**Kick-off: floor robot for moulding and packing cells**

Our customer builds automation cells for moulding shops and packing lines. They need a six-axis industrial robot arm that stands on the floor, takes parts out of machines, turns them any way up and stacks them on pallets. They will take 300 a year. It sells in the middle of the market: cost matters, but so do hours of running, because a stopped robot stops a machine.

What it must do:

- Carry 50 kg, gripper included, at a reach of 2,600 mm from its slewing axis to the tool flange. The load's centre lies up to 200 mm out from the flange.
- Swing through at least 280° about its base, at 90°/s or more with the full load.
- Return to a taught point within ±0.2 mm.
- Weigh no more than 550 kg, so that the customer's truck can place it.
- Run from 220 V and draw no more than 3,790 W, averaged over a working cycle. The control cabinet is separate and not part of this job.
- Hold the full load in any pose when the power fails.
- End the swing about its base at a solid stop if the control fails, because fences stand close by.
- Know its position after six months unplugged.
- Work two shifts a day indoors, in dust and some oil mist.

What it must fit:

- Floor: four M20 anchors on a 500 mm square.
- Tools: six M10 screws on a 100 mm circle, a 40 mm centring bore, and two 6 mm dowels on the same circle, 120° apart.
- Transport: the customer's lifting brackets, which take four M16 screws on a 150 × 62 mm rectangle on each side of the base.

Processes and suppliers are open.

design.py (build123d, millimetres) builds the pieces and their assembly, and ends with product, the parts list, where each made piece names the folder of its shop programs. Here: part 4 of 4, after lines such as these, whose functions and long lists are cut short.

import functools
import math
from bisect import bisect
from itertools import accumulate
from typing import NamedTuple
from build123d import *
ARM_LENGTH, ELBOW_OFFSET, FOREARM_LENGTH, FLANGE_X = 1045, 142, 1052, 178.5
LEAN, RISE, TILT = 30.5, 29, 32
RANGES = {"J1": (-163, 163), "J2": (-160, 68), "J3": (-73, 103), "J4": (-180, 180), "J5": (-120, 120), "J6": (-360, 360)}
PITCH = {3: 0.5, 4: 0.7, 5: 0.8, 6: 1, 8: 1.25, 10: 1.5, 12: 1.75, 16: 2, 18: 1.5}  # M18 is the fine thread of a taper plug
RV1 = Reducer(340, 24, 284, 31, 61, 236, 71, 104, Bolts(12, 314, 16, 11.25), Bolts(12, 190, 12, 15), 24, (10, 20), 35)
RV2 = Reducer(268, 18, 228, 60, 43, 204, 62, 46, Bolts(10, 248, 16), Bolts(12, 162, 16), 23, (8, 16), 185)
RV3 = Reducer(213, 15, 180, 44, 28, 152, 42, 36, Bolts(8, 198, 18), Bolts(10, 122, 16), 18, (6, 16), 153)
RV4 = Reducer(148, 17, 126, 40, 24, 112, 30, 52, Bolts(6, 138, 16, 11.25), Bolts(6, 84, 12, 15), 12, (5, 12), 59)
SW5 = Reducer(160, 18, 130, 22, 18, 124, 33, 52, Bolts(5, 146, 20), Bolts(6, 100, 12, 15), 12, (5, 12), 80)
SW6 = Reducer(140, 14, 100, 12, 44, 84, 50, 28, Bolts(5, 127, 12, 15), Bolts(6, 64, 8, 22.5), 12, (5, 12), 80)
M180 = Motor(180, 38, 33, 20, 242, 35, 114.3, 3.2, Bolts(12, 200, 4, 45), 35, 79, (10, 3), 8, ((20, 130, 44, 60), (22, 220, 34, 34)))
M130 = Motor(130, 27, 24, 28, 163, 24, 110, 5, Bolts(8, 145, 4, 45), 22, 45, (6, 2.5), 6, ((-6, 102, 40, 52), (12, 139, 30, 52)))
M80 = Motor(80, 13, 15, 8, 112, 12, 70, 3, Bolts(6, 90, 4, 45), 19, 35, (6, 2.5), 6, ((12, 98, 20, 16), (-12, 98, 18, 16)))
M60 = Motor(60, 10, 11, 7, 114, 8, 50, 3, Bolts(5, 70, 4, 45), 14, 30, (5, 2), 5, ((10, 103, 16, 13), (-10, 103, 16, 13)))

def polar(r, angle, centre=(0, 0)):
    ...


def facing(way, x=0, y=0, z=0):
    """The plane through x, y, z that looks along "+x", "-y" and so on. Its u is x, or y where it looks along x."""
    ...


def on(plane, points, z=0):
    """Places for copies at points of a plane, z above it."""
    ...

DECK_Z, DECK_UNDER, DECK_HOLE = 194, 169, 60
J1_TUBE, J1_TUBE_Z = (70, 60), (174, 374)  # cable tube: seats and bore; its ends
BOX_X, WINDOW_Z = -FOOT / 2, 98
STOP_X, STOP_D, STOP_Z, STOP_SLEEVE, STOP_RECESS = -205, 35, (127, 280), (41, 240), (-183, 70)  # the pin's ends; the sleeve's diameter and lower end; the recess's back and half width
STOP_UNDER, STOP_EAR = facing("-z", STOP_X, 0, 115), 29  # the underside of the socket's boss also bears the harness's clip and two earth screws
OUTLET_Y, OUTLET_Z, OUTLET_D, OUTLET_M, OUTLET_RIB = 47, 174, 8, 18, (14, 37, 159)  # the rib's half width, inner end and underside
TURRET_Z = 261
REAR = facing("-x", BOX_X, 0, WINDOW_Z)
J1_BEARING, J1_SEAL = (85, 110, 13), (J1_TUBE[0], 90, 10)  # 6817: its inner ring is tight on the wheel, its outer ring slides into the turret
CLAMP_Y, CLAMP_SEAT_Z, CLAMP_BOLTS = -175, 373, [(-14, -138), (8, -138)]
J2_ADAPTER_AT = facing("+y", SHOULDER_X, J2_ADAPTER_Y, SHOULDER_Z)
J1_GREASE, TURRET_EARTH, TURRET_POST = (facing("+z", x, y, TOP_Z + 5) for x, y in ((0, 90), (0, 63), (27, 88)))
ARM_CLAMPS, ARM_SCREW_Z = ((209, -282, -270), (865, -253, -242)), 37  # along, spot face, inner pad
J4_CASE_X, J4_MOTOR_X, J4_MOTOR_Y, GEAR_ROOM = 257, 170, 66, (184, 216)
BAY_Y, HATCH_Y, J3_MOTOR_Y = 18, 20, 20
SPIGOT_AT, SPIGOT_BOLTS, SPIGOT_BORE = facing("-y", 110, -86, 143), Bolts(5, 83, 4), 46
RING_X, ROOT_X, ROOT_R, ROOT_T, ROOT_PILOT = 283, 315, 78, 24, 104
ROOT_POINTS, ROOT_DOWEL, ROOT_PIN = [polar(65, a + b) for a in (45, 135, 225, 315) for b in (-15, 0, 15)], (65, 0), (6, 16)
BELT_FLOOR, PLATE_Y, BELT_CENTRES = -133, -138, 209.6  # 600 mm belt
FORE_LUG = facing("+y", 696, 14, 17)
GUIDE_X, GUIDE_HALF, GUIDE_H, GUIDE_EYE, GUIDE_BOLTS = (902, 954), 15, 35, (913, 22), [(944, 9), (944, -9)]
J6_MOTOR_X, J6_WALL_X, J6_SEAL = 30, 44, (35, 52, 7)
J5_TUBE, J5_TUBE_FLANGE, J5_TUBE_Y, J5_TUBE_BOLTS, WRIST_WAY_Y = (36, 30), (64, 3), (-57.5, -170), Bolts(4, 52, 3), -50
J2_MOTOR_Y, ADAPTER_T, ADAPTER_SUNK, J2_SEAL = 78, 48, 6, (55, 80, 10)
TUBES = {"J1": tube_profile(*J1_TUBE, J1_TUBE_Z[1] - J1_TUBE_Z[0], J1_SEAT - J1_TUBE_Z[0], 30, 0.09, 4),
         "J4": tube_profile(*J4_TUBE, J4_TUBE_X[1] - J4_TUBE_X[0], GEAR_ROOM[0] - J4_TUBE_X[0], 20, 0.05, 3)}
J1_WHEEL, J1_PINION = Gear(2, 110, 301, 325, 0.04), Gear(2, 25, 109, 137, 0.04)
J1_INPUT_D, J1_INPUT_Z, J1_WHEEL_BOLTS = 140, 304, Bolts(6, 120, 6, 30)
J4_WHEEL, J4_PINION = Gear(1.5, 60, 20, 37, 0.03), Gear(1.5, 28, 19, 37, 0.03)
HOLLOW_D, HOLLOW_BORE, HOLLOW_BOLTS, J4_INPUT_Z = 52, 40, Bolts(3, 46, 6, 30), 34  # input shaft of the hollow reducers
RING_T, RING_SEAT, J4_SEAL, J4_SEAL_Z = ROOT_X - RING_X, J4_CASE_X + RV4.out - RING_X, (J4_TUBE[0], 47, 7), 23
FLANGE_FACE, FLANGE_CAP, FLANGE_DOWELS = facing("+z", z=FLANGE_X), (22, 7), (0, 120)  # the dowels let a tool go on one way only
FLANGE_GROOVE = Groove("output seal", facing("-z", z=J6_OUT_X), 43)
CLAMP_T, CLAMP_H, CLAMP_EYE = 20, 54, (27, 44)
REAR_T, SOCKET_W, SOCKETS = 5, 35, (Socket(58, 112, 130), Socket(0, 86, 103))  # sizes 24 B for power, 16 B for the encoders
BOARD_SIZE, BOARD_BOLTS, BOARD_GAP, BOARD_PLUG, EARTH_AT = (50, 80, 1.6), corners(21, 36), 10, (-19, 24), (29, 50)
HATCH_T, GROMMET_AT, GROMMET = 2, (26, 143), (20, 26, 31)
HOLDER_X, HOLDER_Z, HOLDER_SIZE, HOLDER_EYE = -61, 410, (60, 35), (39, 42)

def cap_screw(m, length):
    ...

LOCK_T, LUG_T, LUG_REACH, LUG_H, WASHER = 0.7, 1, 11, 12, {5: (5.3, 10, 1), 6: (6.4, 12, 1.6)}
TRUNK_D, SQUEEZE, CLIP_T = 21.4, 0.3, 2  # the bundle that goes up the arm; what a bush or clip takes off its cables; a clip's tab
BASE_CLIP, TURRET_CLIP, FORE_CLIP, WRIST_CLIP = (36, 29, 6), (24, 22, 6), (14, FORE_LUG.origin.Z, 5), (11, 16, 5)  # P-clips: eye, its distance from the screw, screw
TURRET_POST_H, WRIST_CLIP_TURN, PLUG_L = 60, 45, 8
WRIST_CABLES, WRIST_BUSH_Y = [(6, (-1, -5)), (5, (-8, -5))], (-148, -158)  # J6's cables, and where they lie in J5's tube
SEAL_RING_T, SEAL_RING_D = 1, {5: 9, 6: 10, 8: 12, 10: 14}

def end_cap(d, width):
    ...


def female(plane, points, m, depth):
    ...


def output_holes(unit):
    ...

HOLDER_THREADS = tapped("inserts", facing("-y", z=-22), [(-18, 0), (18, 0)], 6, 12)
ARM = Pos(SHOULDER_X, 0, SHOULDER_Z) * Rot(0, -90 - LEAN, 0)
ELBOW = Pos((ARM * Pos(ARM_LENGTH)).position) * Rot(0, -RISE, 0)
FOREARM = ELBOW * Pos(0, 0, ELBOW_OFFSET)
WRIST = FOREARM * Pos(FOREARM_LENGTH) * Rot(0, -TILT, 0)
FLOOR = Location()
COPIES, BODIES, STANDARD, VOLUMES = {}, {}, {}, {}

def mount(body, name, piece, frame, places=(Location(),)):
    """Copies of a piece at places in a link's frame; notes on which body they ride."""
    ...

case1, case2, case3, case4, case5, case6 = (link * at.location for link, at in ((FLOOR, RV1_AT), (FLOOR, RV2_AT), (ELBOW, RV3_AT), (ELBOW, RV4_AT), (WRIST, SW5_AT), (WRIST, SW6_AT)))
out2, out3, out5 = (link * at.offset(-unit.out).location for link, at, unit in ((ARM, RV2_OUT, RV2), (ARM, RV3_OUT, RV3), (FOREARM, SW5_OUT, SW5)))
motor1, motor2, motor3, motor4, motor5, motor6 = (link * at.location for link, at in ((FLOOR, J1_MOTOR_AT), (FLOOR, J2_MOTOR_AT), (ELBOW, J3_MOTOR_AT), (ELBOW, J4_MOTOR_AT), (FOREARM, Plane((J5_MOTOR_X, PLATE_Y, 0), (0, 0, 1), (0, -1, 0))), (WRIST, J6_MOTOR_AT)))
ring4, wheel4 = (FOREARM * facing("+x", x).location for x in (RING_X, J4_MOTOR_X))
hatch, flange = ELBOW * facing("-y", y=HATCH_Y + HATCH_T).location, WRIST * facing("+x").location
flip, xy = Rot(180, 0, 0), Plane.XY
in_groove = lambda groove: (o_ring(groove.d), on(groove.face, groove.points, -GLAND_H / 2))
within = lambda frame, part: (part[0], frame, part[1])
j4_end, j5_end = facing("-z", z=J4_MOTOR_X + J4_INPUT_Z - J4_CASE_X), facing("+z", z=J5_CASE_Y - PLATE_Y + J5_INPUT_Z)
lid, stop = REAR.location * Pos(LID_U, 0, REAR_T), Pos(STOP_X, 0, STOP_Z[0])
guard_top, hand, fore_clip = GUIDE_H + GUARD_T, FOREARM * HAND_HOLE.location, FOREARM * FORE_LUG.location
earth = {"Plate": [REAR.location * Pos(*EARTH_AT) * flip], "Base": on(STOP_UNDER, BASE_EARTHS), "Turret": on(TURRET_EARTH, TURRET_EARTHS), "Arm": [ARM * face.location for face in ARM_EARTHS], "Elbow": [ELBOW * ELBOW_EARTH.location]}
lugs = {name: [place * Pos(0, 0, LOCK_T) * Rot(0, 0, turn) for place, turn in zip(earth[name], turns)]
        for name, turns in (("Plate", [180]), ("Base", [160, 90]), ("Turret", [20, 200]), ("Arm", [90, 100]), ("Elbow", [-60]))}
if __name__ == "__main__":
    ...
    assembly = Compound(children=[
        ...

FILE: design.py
        *mount("flange", "J6 output seal", *within(flange, in_groove(FLANGE_GROOVE))),  # J6 output seal
        *mount("flange", "Flange screw", cap_screw(6, 30), flange, on(FLANGE_FACE, SW6.out_bolts.points, -8.5)),  # Flange screw
        *mount("flange", "Flange end cap", end_cap(*FLANGE_CAP), flange, [Pos(0, 0, FLANGE_X - 9) * flip]),  # Flange end cap
    ])

    RED, BLACK = "#dc1a20 paint", "#1d1d1f paint"
    IRON, CAST_AL, BAR_AL, GEAR_STEEL, SHEET = "ductile iron", "aluminium A356", "aluminium 6061-T6", "alloy steel 42CrMo4", "mild steel S235"
    made = {"Base": (IRON, BLACK), "Turret": (IRON, RED), "Upper arm": (IRON, RED), "Elbow": (IRON, RED), "Forearm": (CAST_AL, RED), "Wrist body": (CAST_AL, RED),
            "J2 adapter": (CAST_AL, BLACK), "Side cover": (BAR_AL, "#2c2c2e paint"), "Spigot": (BAR_AL, BLACK), **{name: ("acetal (POM)", "black plastic") for name in ("Cable clamp", "Cable guide")},
            "J4 ring": ("steel C45", "blackened steel"), "Tool flange": ("steel C45", "blackened steel"), "End cap": ("steel C45", "blackened steel"), "Stop pin": ("structural steel S355", "blackened steel"),
            **{f"{joint} cable tube": ("steel C45", "blackened steel") for joint in TUBES}, **{name: (GEAR_STEEL, "steel") for name in ("J1 wheel", "J1 pinion", "J4 wheel", "J4 pinion")},
            "Motor pulley": (BAR_AL, "aluminium"), "Wrist pulley": (BAR_AL, "aluminium"), "J5 cable tube": (BAR_AL, "aluminium"), "Belt guard": ("aluminium 5052-H32", "aluminium"),
            **{name: (SHEET, BLACK) for name in ("Connector plate", "Battery lid", "Elbow hatch", "Conduit bracket", "Tie plate")}, **{name: (SHEET, "zinc steel") for name in ("J5 motor plate", "Pressure ring")},
            "Hand hole cover": (SHEET, RED), "Battery board": ("FR4", "green plastic")}
    bought = {}

    def buy(name, parts, material="steel"):
        """Lists the parts of one bought unit: piece: (grams, finish, threads)."""
        for piece, (grams, finish, *threads) in parts.items():
            bought[piece] = {"bought": name, "material": material, "grams": grams, "finish": finish, **({"threads": threads[0]} if threads else {})}

    threads_of = lambda holes: female(holes.face, holes.points, holes.d, holes.depth)
    servos = {M180: ("5 kW 24 N m 2000 rpm (3000 at most)", 44, 24000), M130: ("2.4 kW 11.5 N m 2000 rpm (3000 at most)", 16, 10500),
              M80: ("750 W 2.4 N m 3000 rpm (6000 at most)", 4, 3100), M60: ("600 W 1.9 N m 3000 rpm (5000 at most)", 2, 1700)}  # rating, brake, grams
    for joint, motor in zip(RANGES, (M180, M180, M130, M80, M80, M60)):
        rating, brake, grams = servos[motor]
        buy(f"{joint} AC servo motor 220 V {rating}, {motor.frame:g} frame, with shaft seal, 24 V spring brake of {brake} N m, absolute encoder and PTC thermal protector",
            {f"{joint} motor": (0.6 * grams, "#2a2a2c paint"), f"{joint} brake": (0.14 * grams, "steel"), f"{joint} encoder": (0.02 * grams, "#2a2a2c paint"),
             f"{joint} rotor": (0.24 * grams, "steel", female(facing("+z", z=motor.shaft), [(0, 0)], motor.end_thread, 2.5 * motor.end_thread))})
    sun_threads = female(facing("-z", z=TURRET_Z - J1_INPUT_Z), J1_WHEEL_BOLTS.points, 6, J1_INPUT_Z - TURRET_Z - RV1.back - 1)
    steel = lambda piece, finish="steel", *threads: {piece: (round(7.85 * VOLUMES[piece]), finish, *threads)}
    rubber = lambda piece: {piece: (round(2 * VOLUMES[piece]), "black rubber")}
    for joint, unit, rating, sun in (("J1", RV1, "hollow, 1960 N m", steel("J1 sun", "steel", sun_threads)), ("J2", RV2, "3000 N m (7500 to start and stop)", steel("J2 input gear")), ("J3", RV3, "1200 N m (3000 to start and stop)", steel("J3 input gear"))):
        buy(f"{joint} two-stage cycloidal reducer, {rating}, ratio {unit.ratio}, with main bearings and output seal", steel(f"{joint} case", "blackened steel") | steel(f"{joint} carrier", "blackened steel", threads_of(output_holes(unit)[0]))
            | steel(f"{joint} main bearing") | steel(f"{joint} cycloid disc") | steel(f"{joint} crankshaft") | sun)
    buy(f"J4 hollow cycloidal reducer, 260 N m, ratio {RV4.ratio}, with two tapered-roller main bearings for a tilting moment of 2700 N m (5400 at most) and output seal",
        steel("J4 case") | steel("J4 carrier", "steel", threads_of(output_holes(RV4)[0])) | steel("J4 main bearing") | steel("J4 cycloid disc") | steel("J4 crankshaft", "steel", female(j4_end, HOLLOW_BOLTS.points, 3, 8)))
    for joint, unit, rating, threads in (("J5", SW5, "hollow, 268 N m", [female(j5_end, HOLLOW_BOLTS.points, 3, 8)]), ("J6", SW6, "118 N m, Oldham coupling in the wave generator", [])):
        buy(f"{joint} strain wave reducer, {rating}, ratio {unit.ratio}, with crossed-roller bearing and seals",
            steel(f"{joint} case") | steel(f"{joint} flexspline", "steel", threads_of(output_holes(unit)[0])) | steel(f"{joint} cross rollers") | steel(f"{joint} wave generator", "steel", *threads))
    buy("ball bearing 6817, 85 x 110 x 13", {"J1 bearing inner ring": (130, "steel"), "J1 bearing outer ring": (140, "steel")})
    buy("sealed ball bearing 6910-2RZ, 50 x 72 x 12", {"Pinion bearing inner ring": (60, "steel"), "Pinion bearing outer ring": (75, "steel")})
    plug_thread = {"male": True, "d": OUTLET_M, "pitch": PITCH[OUTLET_M], "from": [0, 0, 0], "to": [0, 0, -PLUG_L]}
    buy("taper plug DIN 906 M18 x 1.5", steel("J1 outlet plug", "blackened steel", [plug_thread]))
    for name, size in (*((joint, unit.dowel) for joint, unit in zip(RANGES, (RV1, RV2, RV3, RV4, SW5, SW6))), ("Root", ROOT_PIN)):
        buy("diamond locating pin {} x {}, hardened and ground, press shank p6".format(*size), steel(f"{name} dowel"))
    for joint, size in (("J1", J1_SEAL), ("J2", J2_SEAL), ("J4", J4_SEAL), ("J6", J6_SEAL)):
        buy("radial shaft seal DIN 3760 {} x {} x {}".format(*size), rubber(f"{joint} lip seal"), "rubber NBR")
    buy("gearbox end cap seal {} x {}".format(*FLANGE_CAP), rubber("Flange end cap"), "rubber NBR")
    buy("timing belt HTD 600-5M-15", {"J5 belt": (36, "black rubber")}, "rubber CR")
    buy("polyurethane sleeve 34 x 41", {"Stop buffer": (round(1.2 * VOLUMES["Stop buffer"]), "black rubber")}, "TPU")
    buy("slit cable grommet 20 x 26 x 2", {"Grommet": (3, "black rubber")}, "rubber EPDM")
    buy("conduit holder NW 36", {"Conduit holder": (90, "black plastic", threads_of(HOLDER_THREADS))}, "PA6")
    buy("heavy-duty connector 24 B, six modules: 3 of 2 poles 70 A, 1 of 3 poles 40 A and 2 of 12 poles 10 A, 250 V, with two earth terminals, for motors and brakes", {"Power socket": (450, "dark grey paint")}, "aluminium A380")
    buy("heavy-duty connector 16 B, 40 poles 10 A, for encoders", {"Encoder socket": (330, "dark grey paint")}, "aluminium A380")
    for m, pieces in ((5, ["J6 input seal"]), (6, ["J3 input seal"]), (8, ["J2 input seal", "J3 plug seal", "J4 plug seal", "Outlet seal", "J4 outlet seal"]), (10, ["J1 plug seal", "J2 plug seal"])):
        buy(f"copper sealing ring DIN 7603 A {m} x {SEAL_RING_D[m]} x {SEAL_RING_T}", {piece: (round(8.9 * VOLUMES[piece], 2), "copper") for piece in pieces}, "copper")
    for piece, eye in (("Holder bush", HOLDER_EYE[1]), ("Arm bush", CLAMP_EYE[1]), ("Spigot bush", SPIGOT_BORE)):
        buy(f"slit cable bush 21 x {eye}", {piece: (round(1.2 * VOLUMES[piece]), "black rubber")}, "rubber EPDM")
    buy(f"slit cable bush 6 and 5 x {J5_TUBE[1]}", {"Wrist bush": (round(1.2 * VOLUMES["Wrist bush"]), "black rubber")}, "rubber EPDM")
    buy(f"spacer sleeve 12 x 6.4 x {TURRET_POST_H}", {"Turret post": (round(2.7 * VOLUMES["Turret post"]), "aluminium")}, "aluminium 6061-T6")
    for piece, (eye, _, m) in (("Harness clip", BASE_CLIP), ("Turret clip", TURRET_CLIP), ("Forearm clip", FORE_CLIP), ("Cable clip", WRIST_CLIP)):
        buy(f"rubber-lined P-clip {eye}, M{m}", {piece: (round(4 * VOLUMES[piece]), "zinc steel")})
    buy("serrated lock washer DIN 6798 A 6.4", {f"{name} lock washer": (0.25, "zinc steel") for name in ("Earth", "Base", "Turret", "Arm", "Elbow")})
    buy("crimp ring lug M6 for 6 mm2, angled", {piece: (2, "tin") for piece in ("Earth lug", "Base earth lug", "Turret earth lug", "Arm earth lug", "Elbow earth lug")}, "copper")
    buy("hexagon spacer M3 x 10, tapped through", {"Board spacer": (2, "brass", female(facing("+z", z=BOARD_GAP), [(0, 0)], 3, BOARD_GAP))}, "brass C360")

    point = lambda frame, *xyz: [round(v, 3) for v in (frame * Pos(*xyz)).position]
    way = lambda frame, *xyz: [round(v, 6) for v in (frame * Pos(*xyz)).position - frame.position]
    axis = lambda frame, sign=1: way(frame, 0, 0, sign)
    hinge = lambda name, on_body, moves, frame, sign=1, **more: {"name": name, "type": "hinge", "on": on_body, "moves": moves, "at": point(frame, 0, 0, 0), "axis": axis(frame, sign), **more}
    pose = {"J1": 0, "J2": LEAN, "J3": RISE - LEAN, "J4": 0, "J5": TILT, "J6": 0}
    main = lambda name, *args: hinge(name, *args, range=[end - pose[name] for end in RANGES[name]])
    unit_couple = lambda follows, joint, ratio, *between: {"follows": follows, "drive": joint, "ratio": ratio, "between": [f"{piece}-1" for piece in between], "unit": True}

    # Electrics. The cabinet (left out) has the six servo drivers, the brake relays and the two-channel stop circuit. A stop is of category 1: the drivers ramp down, then the contactor cuts their supply and the brakes fall in.
    # Rails: motor phases from each driver, 220 V; brakes 24 V, 4 A in all, from the cabinet's supply; encoders 5 V, 0.9 A, from the drivers; 3.6 V, 0.6 mA, from the battery board when the cabinet is off.
    # Axis   motor, rated, peak   driver, poles   power and brake cable, from the power socket   encoder cable, from the encoder socket
    # J1, J2 5 kW, 22 A, 44 A     50 A, 70 A      4 x 4 + 2 x 0.5 mm2, d 12                      3 screened pairs (5 V, data, battery), d 5
    # J3     2.4 kW, 11 A, 27 A   30 A, 40 A      4 x 1.5 + 2 x 0.5 mm2, d 9                     the same
    # J4, J5 750 W, 4.3 A, 10 A   15 A, 10 A      4 x 0.75 + 2 x 0.25 mm2, d 6                   the same
    # J6     600 W, 3.7 A, 9.5 A  15 A, 10 A      4 x 0.75 + 2 x 0.25 mm2, d 6                   the same
    # Each encoder reports its motor's PTC, and the driver trips on it and on overcurrent. Each power cable's fourth core earths its motor and the link that this is bolted to.
    # 6 mm2 wires earth the base and the connector plate from the power socket, the turret from the base, the upper arm from the turret, and the elbow from the upper arm. Each is gripped on both sides of the joint that it crosses.
    # Behind the sockets a service loop of 0.6 m lets the connector plate be laid aside, which opens the window to the stop pin's screw. The harness is then clipped, makes a free loop in the base
    # and rises loose through J1, so that 1.2 m of it share that axis's twist. It goes on through the conduit holder into the upper arm, out and into the elbow's spigot, and through J4.
    # The wrist's four cables lie in a slack spiral in the forearm and are clipped at its hand hole, so that 1.1 m of them share J4's twist and none of it reaches a plug.
    # J6's two rise inside the belt's loop, make a rolling loop, 0.6 m long, under the side cover and pass J5's tube
    def run(stations, u=0, v=0):
        """A cable's way along stations (body, frame, point, heading, across); it lies u across and v beside their line."""
        out = []
        for body, frame, at, heading, across in stations:
            ahead = Vector(heading).normalized()
            side = (Vector(across) - ahead * ahead.dot(Vector(across))).normalized()
            out.append([body, point(frame, *(Vector(at) + side * u + ahead.cross(side) * v)), way(frame, *ahead)])
        return out

    X, Y, Z = (1, 0, 0), (0, 1, 0), (0, 0, 1)
    past = lambda body, frame, *stops: run([(body, frame, at, heading, (0.3, 0.5, 0.8)) for at, heading in stops])

    def plug(body, frame, motor, k, lead=0):
        across, back, _, high = motor.plugs[k]
        return past(body, frame, *[((across, motor.frame / 2 + 0.8 * high - 2 + gap, -back), (0, -1, 0)) for gap in ([lead, 0] if lead else [0])])

    inner_x, down = BOX_X + 18 - REAR_T, (0, 0, -1)
    holder_z, clamp_y = HOLDER_Z + HOLDER_EYE[0], [pad + CLAMP_EYE[0] for _, _, pad in ARM_CLAMPS]
    clip_x, clip_z = STOP_X + BASE_CLIP[1], STOP_UNDER.origin.Z - BASE_CLIP[0] / 2 - CLIP_T
    in_base = lambda *stops: [("base", FLOOR, at, heading, down) for at, heading in stops]
    service_loop = in_base(((-170, 84, 50), (1, 0.15, -0.25)), ((-85, 66, 36), (0.75, -0.65, -0.05)), ((-36, -40, 34), (0, -1, 0)), ((-71, -101, 42), (-0.87, -0.5, 0.2)), ((-141, -101, 66), (-0.87, 0.5, 0.4)), ((clip_x, -40, 90), (0, 1, 0.2)))
    through_j1 = [*in_base(((clip_x, STOP_EAR - 10, clip_z), Y), ((clip_x, STOP_EAR + 10, clip_z), Y), ((-146, 108, clip_z), (1, 1, 0)), ((-10, 145, 85), (1, 0, -0.1)), ((150, -10, 55), (0, -1, 0)), ((72, -150, 56), (-1, 0, 0)), ((0, -76, 80), (0, 1, 0.2))),
                  ("base", FLOOR, (0, 0, DECK_UNDER - 6), Z, Y), ("turret", FLOOR, (0, 0, J1_TUBE_Z[1] + 2), Z, Y)]
    clip_at = TURRET_POST.origin + Vector(TURRET_CLIP[1], 0, TURRET_POST_H + TURRET_CLIP[0] / 2 + CLIP_T)
    through_clip = [("turret", FLOOR, tuple(clip_at + Vector(0, y, 0)), Y, down) for y in (-8, 8)]
    to_arm = [("turret", FLOOR, (-8, -42, 446), (-0.25, -0.85, 0.45), (0, 0.5, 1)), ("turret", FLOOR, (-34, -98, 454), (-0.55, -0.83, -0.08), Z), ("turret", FLOOR, (HOLDER_X, CLAMP_Y + 13, holder_z), (0, -1, 0), Z),
              ("turret", FLOOR, (HOLDER_X, CLAMP_Y - 8, holder_z), (0, -1, 0), Z), ("turret", FLOOR, (40, -305, 446), (1, -0.4, 0), Z), ("arm", ARM, (-60, -338, 30), (0.35, 0.2, -0.9), (1, 0, 0.4)),
              ("arm", ARM, (10, -262, -22), (0.75, 0.65, 0.05), (0.3, -0.3, 1)), ("arm", ARM, (105, -232, -4), (1, -0.05, 0.1), Z)]
    in_arm = [("arm", ARM, (x + side * CLAMP_T / 2, y, 0), X, Z) for (x, _, _), y in zip(ARM_CLAMPS, clamp_y) for side in (-1, 1)]
    to_elbow = [("arm", ARM, (950, -205, 0), X, Z), ("arm", ARM, (ARM_LENGTH + 5, -240, 0), (0.85, -0.5, 0), Z), ("elbow", ELBOW, (72, -258, 112), (0.65, 0.3, 0.7), (-0.8, 0, 0.6)),
                ("elbow", ELBOW, (SPIGOT_AT.origin.X, -165, SPIGOT_AT.origin.Z), Y, (-0.7, 0, 0.7)), ("elbow", ELBOW, (SPIGOT_AT.origin.X, -74, SPIGOT_AT.origin.Z), Y, (-0.7, 0, 0.7))]
    to_hatch = [("elbow", ELBOW, (64, -28, 141), (-1, 0.3, 0), Z), ("elbow", ELBOW, (GROMMET_AT[0], HATCH_Y - 6, GROMMET_AT[1]), Y, Z), ("elbow", ELBOW, (GROMMET_AT[0], HATCH_Y + 16, GROMMET_AT[1]), Y, Z)]
    # the slack spiral in the forearm, by quarter turns
    spiral = lambda t: Vector(ROOT_X + 40 + 19.5 * t, *polar(35 * min(1, t / 2.4, (18 - t) / 3.5), 90 * t))
    through_j4 = [("elbow", FOREARM, (J4_MOTOR_X - 4, 0, 0), X, Z), ("forearm", FOREARM, (ROOT_X + 5, 0, 0), X, Z),
                  *(("forearm", FOREARM, spiral(t), spiral(t + 0.2) - spiral(t - 0.2), (0, *polar(1, 90 * t))) for t in range(1, 16)),
                  *(("forearm", FOREARM, FORE_LUG.origin + Vector(x, FORE_CLIP[0] / 2 + CLIP_T, -FORE_CLIP[1]), X, Y) for x in (-7, 7))]
    slant, eye_x, eye_z = Vector(1, 0, 0).rotate(Axis.Y, -WRIST_CLIP_TURN), *polar(WRIST_CLIP[1], WRIST_CLIP_TURN + 90, GUIDE_BOLTS[0])
    by_clip = lambda along, y, rise: (Vector(eye_x, y, eye_z) + slant * along, slant * (1 - rise) - Vector(Y) * rise)
    # about J5, in the plane under the cover: (x, z, heading)
    coil = [(-72, 43, 12), (-4, 52, 2), (37, 37, -45), (52, 0, -90), (37, -37, -135), (0, -52, 180), (-44, -42, 160), (-76, -4, 90), (-44, 30, 15), (17, 38, 0), (32, 31.5, -45), (38.5, 16.5, -90), (32, 1.5, -135)]
    cables = []
    # The bundle that goes up the arm: J3's power cable in its middle, and these round it, each against the bushes
    strands = {"Arm earth": 4, "Elbow earth": 4, "J6 power": 6, "J6 encoder": 5, "J5 power": 6, "J5 encoder": 5, "J3 encoder": 5, "J4 power": 6, "J4 encoder": 5}
    strand = {"J3 power": (0, 0), **{name: polar((TRUNK_D - d) / 2, 360 * (upto - d / 2) / sum(strands.values())) for (name, d), upto in zip(strands.items(), accumulate(strands.values()))}}
    in_clip = lambda d, angle: polar((FORE_CLIP[0] - d) / 2, angle)
    contact = lambda socket, u, v: past("base", FLOOR, ((inner_x, SOCKETS[socket].u + v, WINDOW_Z - 2.2 * u), X))

    def lay(d, socket, lie, *ways):
        """A motor's cable from its contact, through the base and J1, and on."""
        cables.append({"d": d, "finish": "black rubber", "through": contact(socket, *lie) + run(service_loop + through_j1, *lie) + [stop for part in ways for stop in part]})

    def lay_up(joint, k, d, *ways):
        """The same for one that goes up the arm; in the base that bundle lies beside the turret's cables."""
        u, v = strand[f"{joint} {('power', 'encoder')[k]}"]
        lay(d, k, (u - 7, v), run(to_arm + in_arm + to_elbow, u, v), *ways)

    # k: 0 is a motor's power cable, 1 its encoder cable; each keeps its place in the bundle
    for k, (d, lie, eye) in enumerate(((12, (8.5, 6.2), (0, 6)), (5, (0.5, 13), (-8.2, 2.6)))):
        tail = [((46, 160, 500), (0.2, 0, 1)), ((86, 76, 566), (0, -1, 0))] if k == 0 else [((40, 134, 540), (0.1, 0, 1)), ((62, 70, 656), (-0.2, -1, 0))]
        lay(d, k, lie, run(through_clip, *eye), past("turret", FLOOR, *tail), plug("turret", motor1, M180, k, 20))
    for k, (d, lie, eye) in enumerate(((12, (8.5, -6.2), (0, -6)), (5, (0.5, -13), (-8.2, -2.6)))):
        tail = [((180, 216, 610), (0.4, 0, 0.9)), ((280, 208, 764), X)] if k == 0 else [((150, 285, 620), (0.4, 0.1, 0.9)), ((300, 298, 712), X)]
        lay(d, k, lie, run(through_clip, *eye), past("turret", FLOOR, *tail), plug("turret", motor2, M180, k, 14))
    for k, (d, gate) in enumerate(((9, (-2, 4.6)), (5, (-6, -3)))):
        tail = [((34, 92, 124), (0.3, 0.8, -0.5)), ((122, 122, 92), (1, 0, -0.15)), ((172, 122, 48), (0, 0, -1))] if k == 0 else [((22, 104, 112), (0.1, 0.8, -0.6)), ((100, 159, 72), (0.8, 0, -0.6)), ((150, 159, 18), (0, 0, -1))]
        lay_up("J3", k, d, run(to_hatch, *gate), past("elbow", ELBOW, *tail), plug("elbow", motor3, M130, k, 14))
    for k, (d, gate) in enumerate(((6, (0, -6.2)), (5, (5.8, -1.5)))):
        lay_up("J4", k, d, run(to_hatch, *gate), past("elbow", ELBOW, ((14, 122, 136 + 14 * k), Y), ((43, 152, 132 + 20 * k), X)), plug("elbow", motor4, M80, k, 6))
    for k, d in enumerate((6, 5)):
        lay_up("J5", k, d, run(through_j4, *in_clip(d, 180 + 90 * k)), plug("forearm", motor5, M80, k, 12))
    for k, (d, (u, v)) in enumerate(WRIST_CABLES):
        level, (across, back, _, _) = BELT_FLOOR - guard_top - CLIP_T - 3 - 5.5 * k, M60.plugs[k]
        # it rises through the guide, and bends over the guard into the clip
        r, drop = 23 + 5.5 * k, WRIST_BUSH_Y[1] - level
        beside_motor = past("forearm", FOREARM, ((800 - 6 * k, -44 - 9 * k, 45.5), (1, -0.1, 0)), ((868, -54 - 8 * k, 45.5), (1, -0.25, 0)), ((904 - 5 * k, -78 - 5 * k, 26 - 3 * k), (0.4, -0.6, -0.7)),
                            by_clip(-6 - r, BELT_FLOOR + 4, 1), by_clip(-6 - r, level + r, 1), by_clip(-6 - 0.7 * r, level + 0.3 * r, 0.5), by_clip(-6, level, 0), by_clip(6, level, 0))
        loop = past("forearm", FOREARM, *(((FOREARM_LENGTH + x, level, z), (polar(1, turn)[0], 0, polar(1, turn)[1])) for x, z, turn in [*coil, (u + drop, v, 180)]),
                    ((FOREARM_LENGTH + u + 0.3 * drop, level + 0.3 * drop, v), (-1, 1, 0)))
        tube = past("wrist", FOREARM, *(((FOREARM_LENGTH + u, y, v), Y) for y in (WRIST_BUSH_Y[1], WRIST_BUSH_Y[0])))
        rise, arch = J6_MOTOR_X - back - 12 + 12 * k, (across + 47) / 2
        behind = past("wrist", WRIST, ((2 - 6 * k, -64, 10 * k - 5), Y), ((-24 - 4 * k, -40, 10 * k - 5), (-1, 0, 0)), ((-48, -40, 10 * k - 5), (-1, 0, 0)), ((rise, -47, 34), Z),
                      *(((rise + (12 - 12 * k) * turn / 180, *polar(arch, 180 - turn, (across - arch, 52))), (0, *polar(1, 90 - turn))) for turn in (0, 45, 90, 135)))
        lay_up("J6", k, d, run(through_j4, *in_clip(d, 90 * k)), beside_motor, loop, tube, behind, plug("wrist", motor6, M60, k, 12))
    barrel = lambda body, lug, sign: past(body, lug, *[((LUG_REACH, 0, z), (0, 0, sign)) for z in (LUG_T + 1, LUG_H + 4)[::sign]])
    earthing = (contact(0, 15.5, 0) + run(service_loop[:4], 15.5, 0) + past("base", FLOOR, ((-190, -100, 36), (-0.85, 0.5, 0.1))) + barrel("base", lugs["Base"][0], -1),
                contact(0, 21, -4) + past("base", FLOOR, ((inner_x + 21, 36, 50), (0, -1, 0))) + barrel("base", lugs["Plate"][0], -1),
                barrel("base", lugs["Base"][1], 1) + past("base", FLOOR, ((STOP_X + 12, -20, 70), (0.5, 0.85, 0))) + run(through_j1, 15.5, 0) + run(through_clip, 9.8, 0)
                + past("turret", FLOOR, ((73, 120, 420), X), ((96, 94, 412), (0, -1, 0)), ((64, 68, 404), (-1, 0, 0))) + barrel("turret", lugs["Turret"][0], -1),
                barrel("turret", lugs["Turret"][1], 1) + past("turret", FLOOR, ((-14, 20, 425), (0, -1, 0.4))) + run(to_arm + in_arm, *strand["Arm earth"]) + past("arm", ARM, ((935, -203, 16), (1, 0.4, -0.1))) + barrel("arm", lugs["Arm"][1], -1),
                barrel("arm", lugs["Arm"][0], 1) + past("arm", ARM, ((140, -228, 16), (1, -0.5, 0.1))) + run(in_arm + to_elbow, *strand["Elbow earth"])
                + past("elbow", ELBOW, ((112, -46, 152), (0.1, 1, 0.1)), ((101, -24, 167), (-0.65, 0, 0.75))) + barrel("elbow", lugs["Elbow"][0], -1))
    cables += [{"d": 4, "finish": "#b5c92a rubber", "through": wire} for wire in earthing]
    for side, colour in ((-1, "red"), (1, "black")):  # these two are long enough to let the lid out
        pin = lid * Pos(BOARD_PLUG[0] + 1.25 + 1.25 * side, -BOARD_PLUG[1], -BOARD_GAP - BOARD_SIZE[2] - 6)
        slack = (((inner_x + 36, -72 + side, 92), down), ((inner_x + 32, -50, 54 + side), Y), ((inner_x + 24, -14, 66 + side), (-0.4, 0.8, 0.4)))
        cables.append({"d": 1.5, "finish": f"{colour} rubber", "through": past("base", FLOOR, (tuple(pin.position), X), *slack, ((inner_x, SOCKETS[1].u, WINDOW_Z - 25 + side), (-1, 0, 0)))})

    def put(frame, side, travel, *pieces):
        """All copies of these pieces, or a group, from one side of a frame."""
        frame = frame.location if isinstance(frame, Plane) else frame
        return {"put": [copy for piece in pieces for copy in COPIES.get(piece, [piece])], "from": way(frame, *facing(side).z_dir), "travel": travel}

    def group(name, first, *steps):
        return {"group": name, "steps": [{"put": [copy for piece in first for copy in COPIES.get(piece, [piece])]}, *steps]}

    servo = lambda joint: [f"{joint} {part}" for part in ("motor", "rotor", "brake", "encoder")]
    cycloidal = lambda joint: [f"{joint} {part}" for part in ("case", "carrier", "main bearing", "cycloid disc", "crankshaft")]
    strain_wave = lambda joint: [f"{joint} {part}" for part in ("case", "flexspline", "cross rollers")]
    earth_points = lambda name: [put(earth[name][0], "+z", 30, f"{name} {piece}") for piece in ("lock washer", "earth lug", "earth screw")]
    input_screw = lambda joint, frame: [put(frame, "+z", 70, f"{joint} input {piece}") for piece in ("seal", "screw")]
    o_ring_on = lambda joint, frame: put(frame, "-z", 20, f"{joint} case seal")
    face_seal_on = lambda joint, frame: put(frame, "+z", 10, f"{joint} carrier seal")
    # Each diamond pin is pressed into the bare piece, by a punch that is keyed to the pilot and so turns its lands; no press bears on a reducer
    order = [
        {"put": ["Base-1"]}, put(FLOOR, "+z", 80, "J1 dowel"), put(FLOOR, "+z", 100, "J1 cable tube"), put(FLOOR, "+y", 30, "J1 outlet plug"),
        group("stop", ["Stop pin"], put(FLOOR, "+z", 50, "Stop buffer")), put(FLOOR, "+z", 130, "@stop"), put(FLOOR, "-z", 40, "Stop screw"),
        group("J1 reducer", [*cycloidal("J1"), "J1 sun"], o_ring_on("J1", case1), face_seal_on("J1", case1), put(FLOOR, "+z", 20, "J1 wheel"), put(FLOOR, "+z", 50, "J1 wheel screw"),
              put(FLOOR, "+z", 20, "J1 bearing inner ring", "J1 bearing outer ring")),
        group("turret", ["Turret"], put(FLOOR, "-z", 120, "J1 lip seal"), put(FLOOR, "-z", 110, "@J1 reducer"), put(FLOOR, "-z", 60, "J1 case screw")),
        put(FLOOR, "+z", 210, "@turret"), put(FLOOR, "-z", 60, "J1 carrier screw"), put(FLOOR, "+z", 30, "J1 plug seal", "J1 motor seal"), put(FLOOR, "+z", 30, "J1 grease plug"),
        group("pinion", ["J1 pinion"], put(motor1, "-z", 60, "Pinion bearing inner ring", "Pinion bearing outer ring")),
        group("J1 drive", servo("J1"), put(motor1, "+z", 60, "@pinion"), put(motor1, "+z", 80, "J1 pinion screw")), put(FLOOR, "+z", 150, "@J1 drive"), put(FLOOR, "+z", 280, "J1 motor screw"),
        put(FLOOR, "-y", 40, "Tie plate"), put(FLOOR, "-y", 30, "Tie plate screw"),
        group("holder", ["Conduit bracket"], put(FLOOR, "+z", 20, "Conduit holder"), put(FLOOR, "-z", 50, "Holder screw")), put(FLOOR, "-y", 80, "@holder"), put(FLOOR, "+z", 60, "Bracket screw"),
        group("J2 reducer", cycloidal("J2"), o_ring_on("J2", case2), face_seal_on("J2", case2)), put(case2, "+z", 80, "@J2 reducer"), put(case2, "+z", 60, "J2 case screw"),
        group("J2 mount", ["J2 adapter"], put(J2_ADAPTER_AT, "+z", 30, "J2 lip seal"), put(J2_ADAPTER_AT, "-x", 30, "J2 plug seal"), put(J2_ADAPTER_AT, "-x", 30, "J2 grease plug")), put(case2, "-z", 100, "@J2 mount"), put(case2, "-z", 130, "J2 adapter screw"),
        group("J2 drive", servo("J2"), put(motor2, "+z", 90, "J2 input gear"), *input_screw("J2", motor2)), put(motor2, "-z", 140, "@J2 drive"), put(motor2, "-z", 280, "J2 motor screw"),
        group("upper arm", ["Upper arm"], put(ARM, "+y", 30, "J2 dowel"), put(ARM, "+y", 30, "J3 dowel"), put(ARM, "+y", 50, "End cap"), put(ARM, "-y", 30, "Outlet seal"), put(ARM, "-y", 30, "Outlet plug"),
              *({"put": [clamp], "path": [way(ARM, 0, lift, 0), way(ARM, along, 0, 0), way(ARM, 0, -150, 0)]} for clamp, lift, along in zip(COPIES["Cable clamp"], (40, 26), (-170, 160))), put(ARM, "-y", 40, "Cable clamp screw")),
        put(ARM, "-y", 40, "@upper arm"), put(ARM, "-y", 150, "J2 carrier screw"),
        group("J3 reducer", cycloidal("J3"), o_ring_on("J3", case3), face_seal_on("J3", case3)),
        group("J3 drive", servo("J3"), put(motor3, "+z", 70, "J3 input gear"), *input_screw("J3", motor3)),
        group("J4 reducer", cycloidal("J4"), o_ring_on("J4", case4), put(case4, "-z", 20, "J4 wheel"), put(case4, "-z", 30, "J4 wheel screw")),
        group("elbow", ["Elbow"], put(ELBOW, "+x", 130, "J4 cable tube"), put(ELBOW, "+x", 140, "@J4 reducer"), put(ELBOW, "+x", 60, "J4 case screw"), put(ELBOW, "-y", 70, "@J3 reducer"), put(ELBOW, "-y", 50, "J3 case screw"),
              put(ELBOW, "+y", 20, "J3 motor seal", "J3 plug seal"), put(ELBOW, "+y", 30, "J3 grease plug"), put(ELBOW, "+y", 110, "@J3 drive"), put(ELBOW, "+y", 230, "J3 motor screw"), put(ELBOW, "-y", 20, "Spigot", "J4 plug seal"),
              put(ELBOW, "-y", 70, "Spigot screw", "J4 grease plug")),
        put(ARM, "+y", 40, "@elbow"), put(ARM, "-y", 130, "J3 carrier screw"),
        group("ring", ["J4 ring"], put(ring4, "-z", 20, "J4 dowel"), put(ring4, "+z", 20, "Root dowel"), put(ring4, "-z", 25, "J4 lip seal", "J4 output seal"), put(ring4, "+x", 20, "J4 outlet seal"), put(ring4, "+x", 20, "J4 outlet plug")),
        put(FOREARM, "+x", 45, "@ring"), put(FOREARM, "+x", 45, "J4 output screw"),
        group("forearm", ["Forearm"], put(FOREARM, "+y", 20, "J5 dowel")),
        put(FOREARM, "+x", 30, "@forearm"), *({"put": [copy], "path": [way(ring4, 0, 0, 50), way(ring4, *at, 0)]} for piece in ("Root washer", "Root screw") for copy, at in zip(COPIES[piece], ROOT_POINTS)),
        group("J5 reducer", [*strain_wave("J5"), "J5 wave generator"], o_ring_on("J5", case5)),
        group("J6 reducer", strain_wave("J6"), o_ring_on("J6", case6)),
        group("flange", ["Tool flange"], put(WRIST, "-x", 60, "J6 dowel"), put(WRIST, "-x", 60, "J6 output seal")),
        group("wrist", ["Wrist body"], put(WRIST, "-y", 60, "J5 cable tube"), put(WRIST, "-y", 120, "J5 tube screw"), put(WRIST, "+x", 70, "J6 lip seal"), put(WRIST, "-x", 100, *servo("J6")), put(WRIST, "-x", 130, "J6 motor screw"),
              put(WRIST, "+x", 80, "J6 wave generator"), *input_screw("J6", motor6), put(WRIST, "+x", 40, "@J6 reducer"), put(WRIST, "+x", 70, "J6 case screw"),
              put(WRIST, "+x", 60, "@flange"), put(WRIST, "+x", 50, "Flange screw", "Flange end cap"), put(WRIST, "-y", 110, "@J5 reducer"), put(WRIST, "-y", 70, "J5 case screw")),
        put(FOREARM, "+y", 110, "@wrist"), put(FOREARM, "-y", 50, "Pressure ring"), put(FOREARM, "-y", 80, "J5 output screw"), put(FOREARM, "-y", 50, "Wrist pulley"), put(FOREARM, "-y", 50, "Pulley screw"),
        # The harness is drawn in now, from the motors' ends toward the base, with its contacts crimped on but not yet in the sockets' inserts; so no plug passes an eye.
        # Every hand hole is still open, and every clip, bush and earth screw comes after it
        *earth_points("Elbow"), put(ELBOW, "+y", 110, "Elbow hatch"), put(ELBOW, "+y", 110, "Hatch screw", "Grommet"),
        group("J4 drive", servo("J4"), put(motor4, "+z", 50, "J4 pinion"), put(motor4 * Rot(0, 0, -90), "+x", 20, "J4 set screw")),
        {"put": ["@J4 drive"], "path": [way(ELBOW, -45, 0, 0), way(ELBOW, 0, 100, 0)]}, put(ELBOW, "-x", 130, "J4 motor screw"),
        group("J5 drive", servo("J5"), put(motor5, "+z", 40, "J5 motor plate"), put(motor5, "-z", 130, "J5 motor screw"), put(motor5, "+z", 40, "Motor pulley"), put(motor5, "-x", 20, "J5 set screw")),
        {"put": ["@J5 drive"], "path": [way(FOREARM, 0, -45, 0), way(FOREARM, 16, 0, 0), way(FOREARM, 0, -140, 0)]}, {"put": COPIES["J5 belt"], "in_place": "wound"}, put(FOREARM, "-y", 50, "Motor plate washer"), put(FOREARM, "-y", 70, "Motor plate screw"),
        *(put(FOREARM, "-y", 70, piece) for piece in ("Cable guide", "Belt guard", "Cable clip", "Guard screw")), put(FOREARM, "-y", 40, "Wrist bush"), put(FOREARM, "-y", 20, "Side cover"), put(FOREARM, "-y", 30, "Cover screw"),
        # J5's plugs go on through the hand hole; then the slack is dressed back toward the base
        *(put(FOREARM, "+y", 70, piece) for piece in ("Forearm clip", "Forearm clip screw", "Hand hole cover", "Hand hole screw")),
        put(ELBOW, "-y", 70, "Spigot bush"), *earth_points("Arm"), put(ARM, "+x", 40, "Arm bush-2"), put(ARM, "-x", 40, "Arm bush-1"), put(FLOOR, "-y", 30, "Holder bush"),
        *earth_points("Turret"), *(put(FLOOR, "+z", 90, piece) for piece in ("Turret post", "Turret clip", "Turret clip screw")),
        *earth_points("Base"), put(FLOOR, "-z", 30, "Harness clip"), put(FLOOR, "-z", 30, "Harness clip screw"),
        group("connectors", ["Connector plate"], put(REAR, "+z", 30, "Power socket", "Encoder socket"), put(REAR, "+z", 40, "Socket screw", "Earth stud"),
              *(put(REAR, "-z", 30, piece) for piece in ("Earth lock washer", "Earth lug", "Earth nut"))),
        put(REAR, "+z", 50, "@connectors"), put(REAR, "+z", 30, "Connector plate screw"),
        group("battery", ["Battery lid"], put(REAR, "-z", 20, "Board spacer"), put(REAR, "+z", 20, "Spacer screw"), put(REAR, "-z", 20, "Battery board"), put(REAR, "-z", 20, "Board screw")),
        put(REAR, "+z", 60, "@battery"), put(REAR, "+z", 20, "Lid screw")]

    product = {
        "name": "Six-axis industrial robot arm, 50 kg at 2600 mm",
        "yearly": 300,
        "pieces": {**{name: {"folder": name.lower().replace(" ", "_"), "material": material, "finish": finish} for name, (material, finish) in made.items()}, **bought, **STANDARD},
        "bodies": BODIES,
        # Screws are set with thread locker; those on the reducers are of class 12.9, and the root screws, on their washers, of 8.8
        "joins": [[f"{a}-1", f"{b}-1", "press"] for a, b in (("J1 cable tube", "Base"), ("J4 cable tube", "Elbow"), ("J1 bearing inner ring", "J1 wheel"), ("Pinion bearing inner ring", "J1 pinion"), ("Stop buffer", "Stop pin"),
                                                           ("J1 lip seal", "Turret"), ("J2 lip seal", "J2 adapter"), ("J4 lip seal", "J4 ring"), ("J6 lip seal", "Wrist body"),
                                                           ("Holder bush", "Conduit holder"), ("Spigot bush", "Spigot"), ("Wrist bush", "J5 cable tube"), ("Flange end cap", "Tool flange"), ("Root dowel", "J4 ring"),
                                                           *((f"{joint} dowel", piece) for joint, piece in zip(RANGES, ("Base", "Upper arm", "Upper arm", "J4 ring", "Forearm", "Tool flange"))))]
                 + [[bush, clamp, "press"] for bush, clamp in zip(COPIES["Arm bush"], COPIES["Cable clamp"])] + [[cap, "Upper arm-1", "press"] for cap in COPIES["End cap"]],
        "joints": [main("J1", "base", "turret", case1, -1), main("J2", "turret", "arm", case2), main("J3", "arm", "elbow", case3), main("J4", "elbow", "forearm", case4), main("J5", "forearm", "wrist", case5), main("J6", "wrist", "flange", case6),
                   hinge("J1 input", "turret", "J1 input", case1, -1), hinge("J1 rotor", "turret", "J1 rotor", motor1, -1), hinge("J2 rotor", "turret", "J2 rotor", motor2), hinge("J3 rotor", "elbow", "J3 rotor", motor3),
                   hinge("J4 input", "elbow", "J4 input", case4), hinge("J4 rotor", "elbow", "J4 rotor", motor4), hinge("J5 input", "forearm", "J5 input", out5), hinge("J5 rotor", "forearm", "J5 rotor", motor5), hinge("J6 rotor", "wrist", "J6 rotor", motor6)],
        "couples": [unit_couple("J1 input", "J1", -RV1.ratio, "J1 sun", "J1 carrier"),
                    {"follows": "J1 rotor", "drive": "J1 input", "ratio": -J1_WHEEL.teeth / J1_PINION.teeth, "between": ["J1 pinion-1", "J1 wheel-1"]},
                    unit_couple("J2 rotor", "J2", RV2.ratio, "J2 input gear", "J2 crankshaft"), unit_couple("J3 rotor", "J3", -RV3.ratio, "J3 input gear", "J3 crankshaft"),
                    unit_couple("J4 input", "J4", -RV4.ratio, "J4 crankshaft", "J4 cycloid disc"),
                    {"follows": "J4 rotor", "drive": "J4 input", "ratio": -J4_WHEEL.teeth / J4_PINION.teeth, "between": ["J4 pinion-1", "J4 wheel-1"]},
                    unit_couple("J5 input", "J5", SW5.ratio + 1, "J5 wave generator", "J5 case"),
                    {"follows": "J5 rotor", "drive": "J5 input", "between": ["Motor pulley-1", "Wrist pulley-1"], "belt": "J5 belt-1"},
                    unit_couple("J6 rotor", "J6", -SW6.ratio, "J6 wave generator", "J6 flexspline")],
        # rated: the lower of the reducer's rating and motor x ratio x 0.8; peak: the driver's limit, which is within the reducer's
        # At top speed the motors turn 2570, 2840, 2930, 4425, 5810 and 3390 rpm
        "drives": [{"joint": joint, "by": [f"{joint} motor-1", f"{joint} rotor-1"], "rated": rated, "peak": peak, "speed": speed, "brake": True}
                   for joint, rated, peak, speed in (("J1", 1960, 4900, 100), ("J2", 3000, 7000, 92), ("J3", 1200, 3000, 115), ("J4", 242, 560, 210), ("J5", 244, 560, 274), ("J6", 118, 304, 254))],
        # With the payload's centre 200 mm out from the flange, its limit, gravity at full reach takes 96% of J2's rated torque, 89% of J3's and 81% of J5's.
        # It tilts J4's bearings by 800 N m, and J3's peak by 2330, of the 2700 allowed
        "tools": [{"on": "Tool flange-1", "at": point(WRIST, FLANGE_X, 0, 0), "payload_kg": 50}],
        "cables": cables,
        "order": order,
        "stands": False, "mounted": ["Base-1"],
        "show": [{"move": {"J1": -50, "J2": -65, "J3": 15, "J5": -100}, "seconds": 1.5}, {"move": {"J2": -25, "J3": 5, "J5": -125}, "seconds": 0.8},
                 {"move": {"J1": 115, "J4": 45, "J6": 200}, "seconds": 1.8}, {"move": {"J2": -70, "J3": 20, "J4": 0, "J5": -100}, "seconds": 0.8},
                 {"move": {"J1": 0, "J2": 0, "J3": 0, "J5": 0, "J6": 0}, "seconds": 1.5}],
        "spec": {"grams": 470000, "volts": 220, "watts": 3790, "mates": [["Tool flange-1", "PCD 100"], ["Base-1", "holes 500"]]},
    }
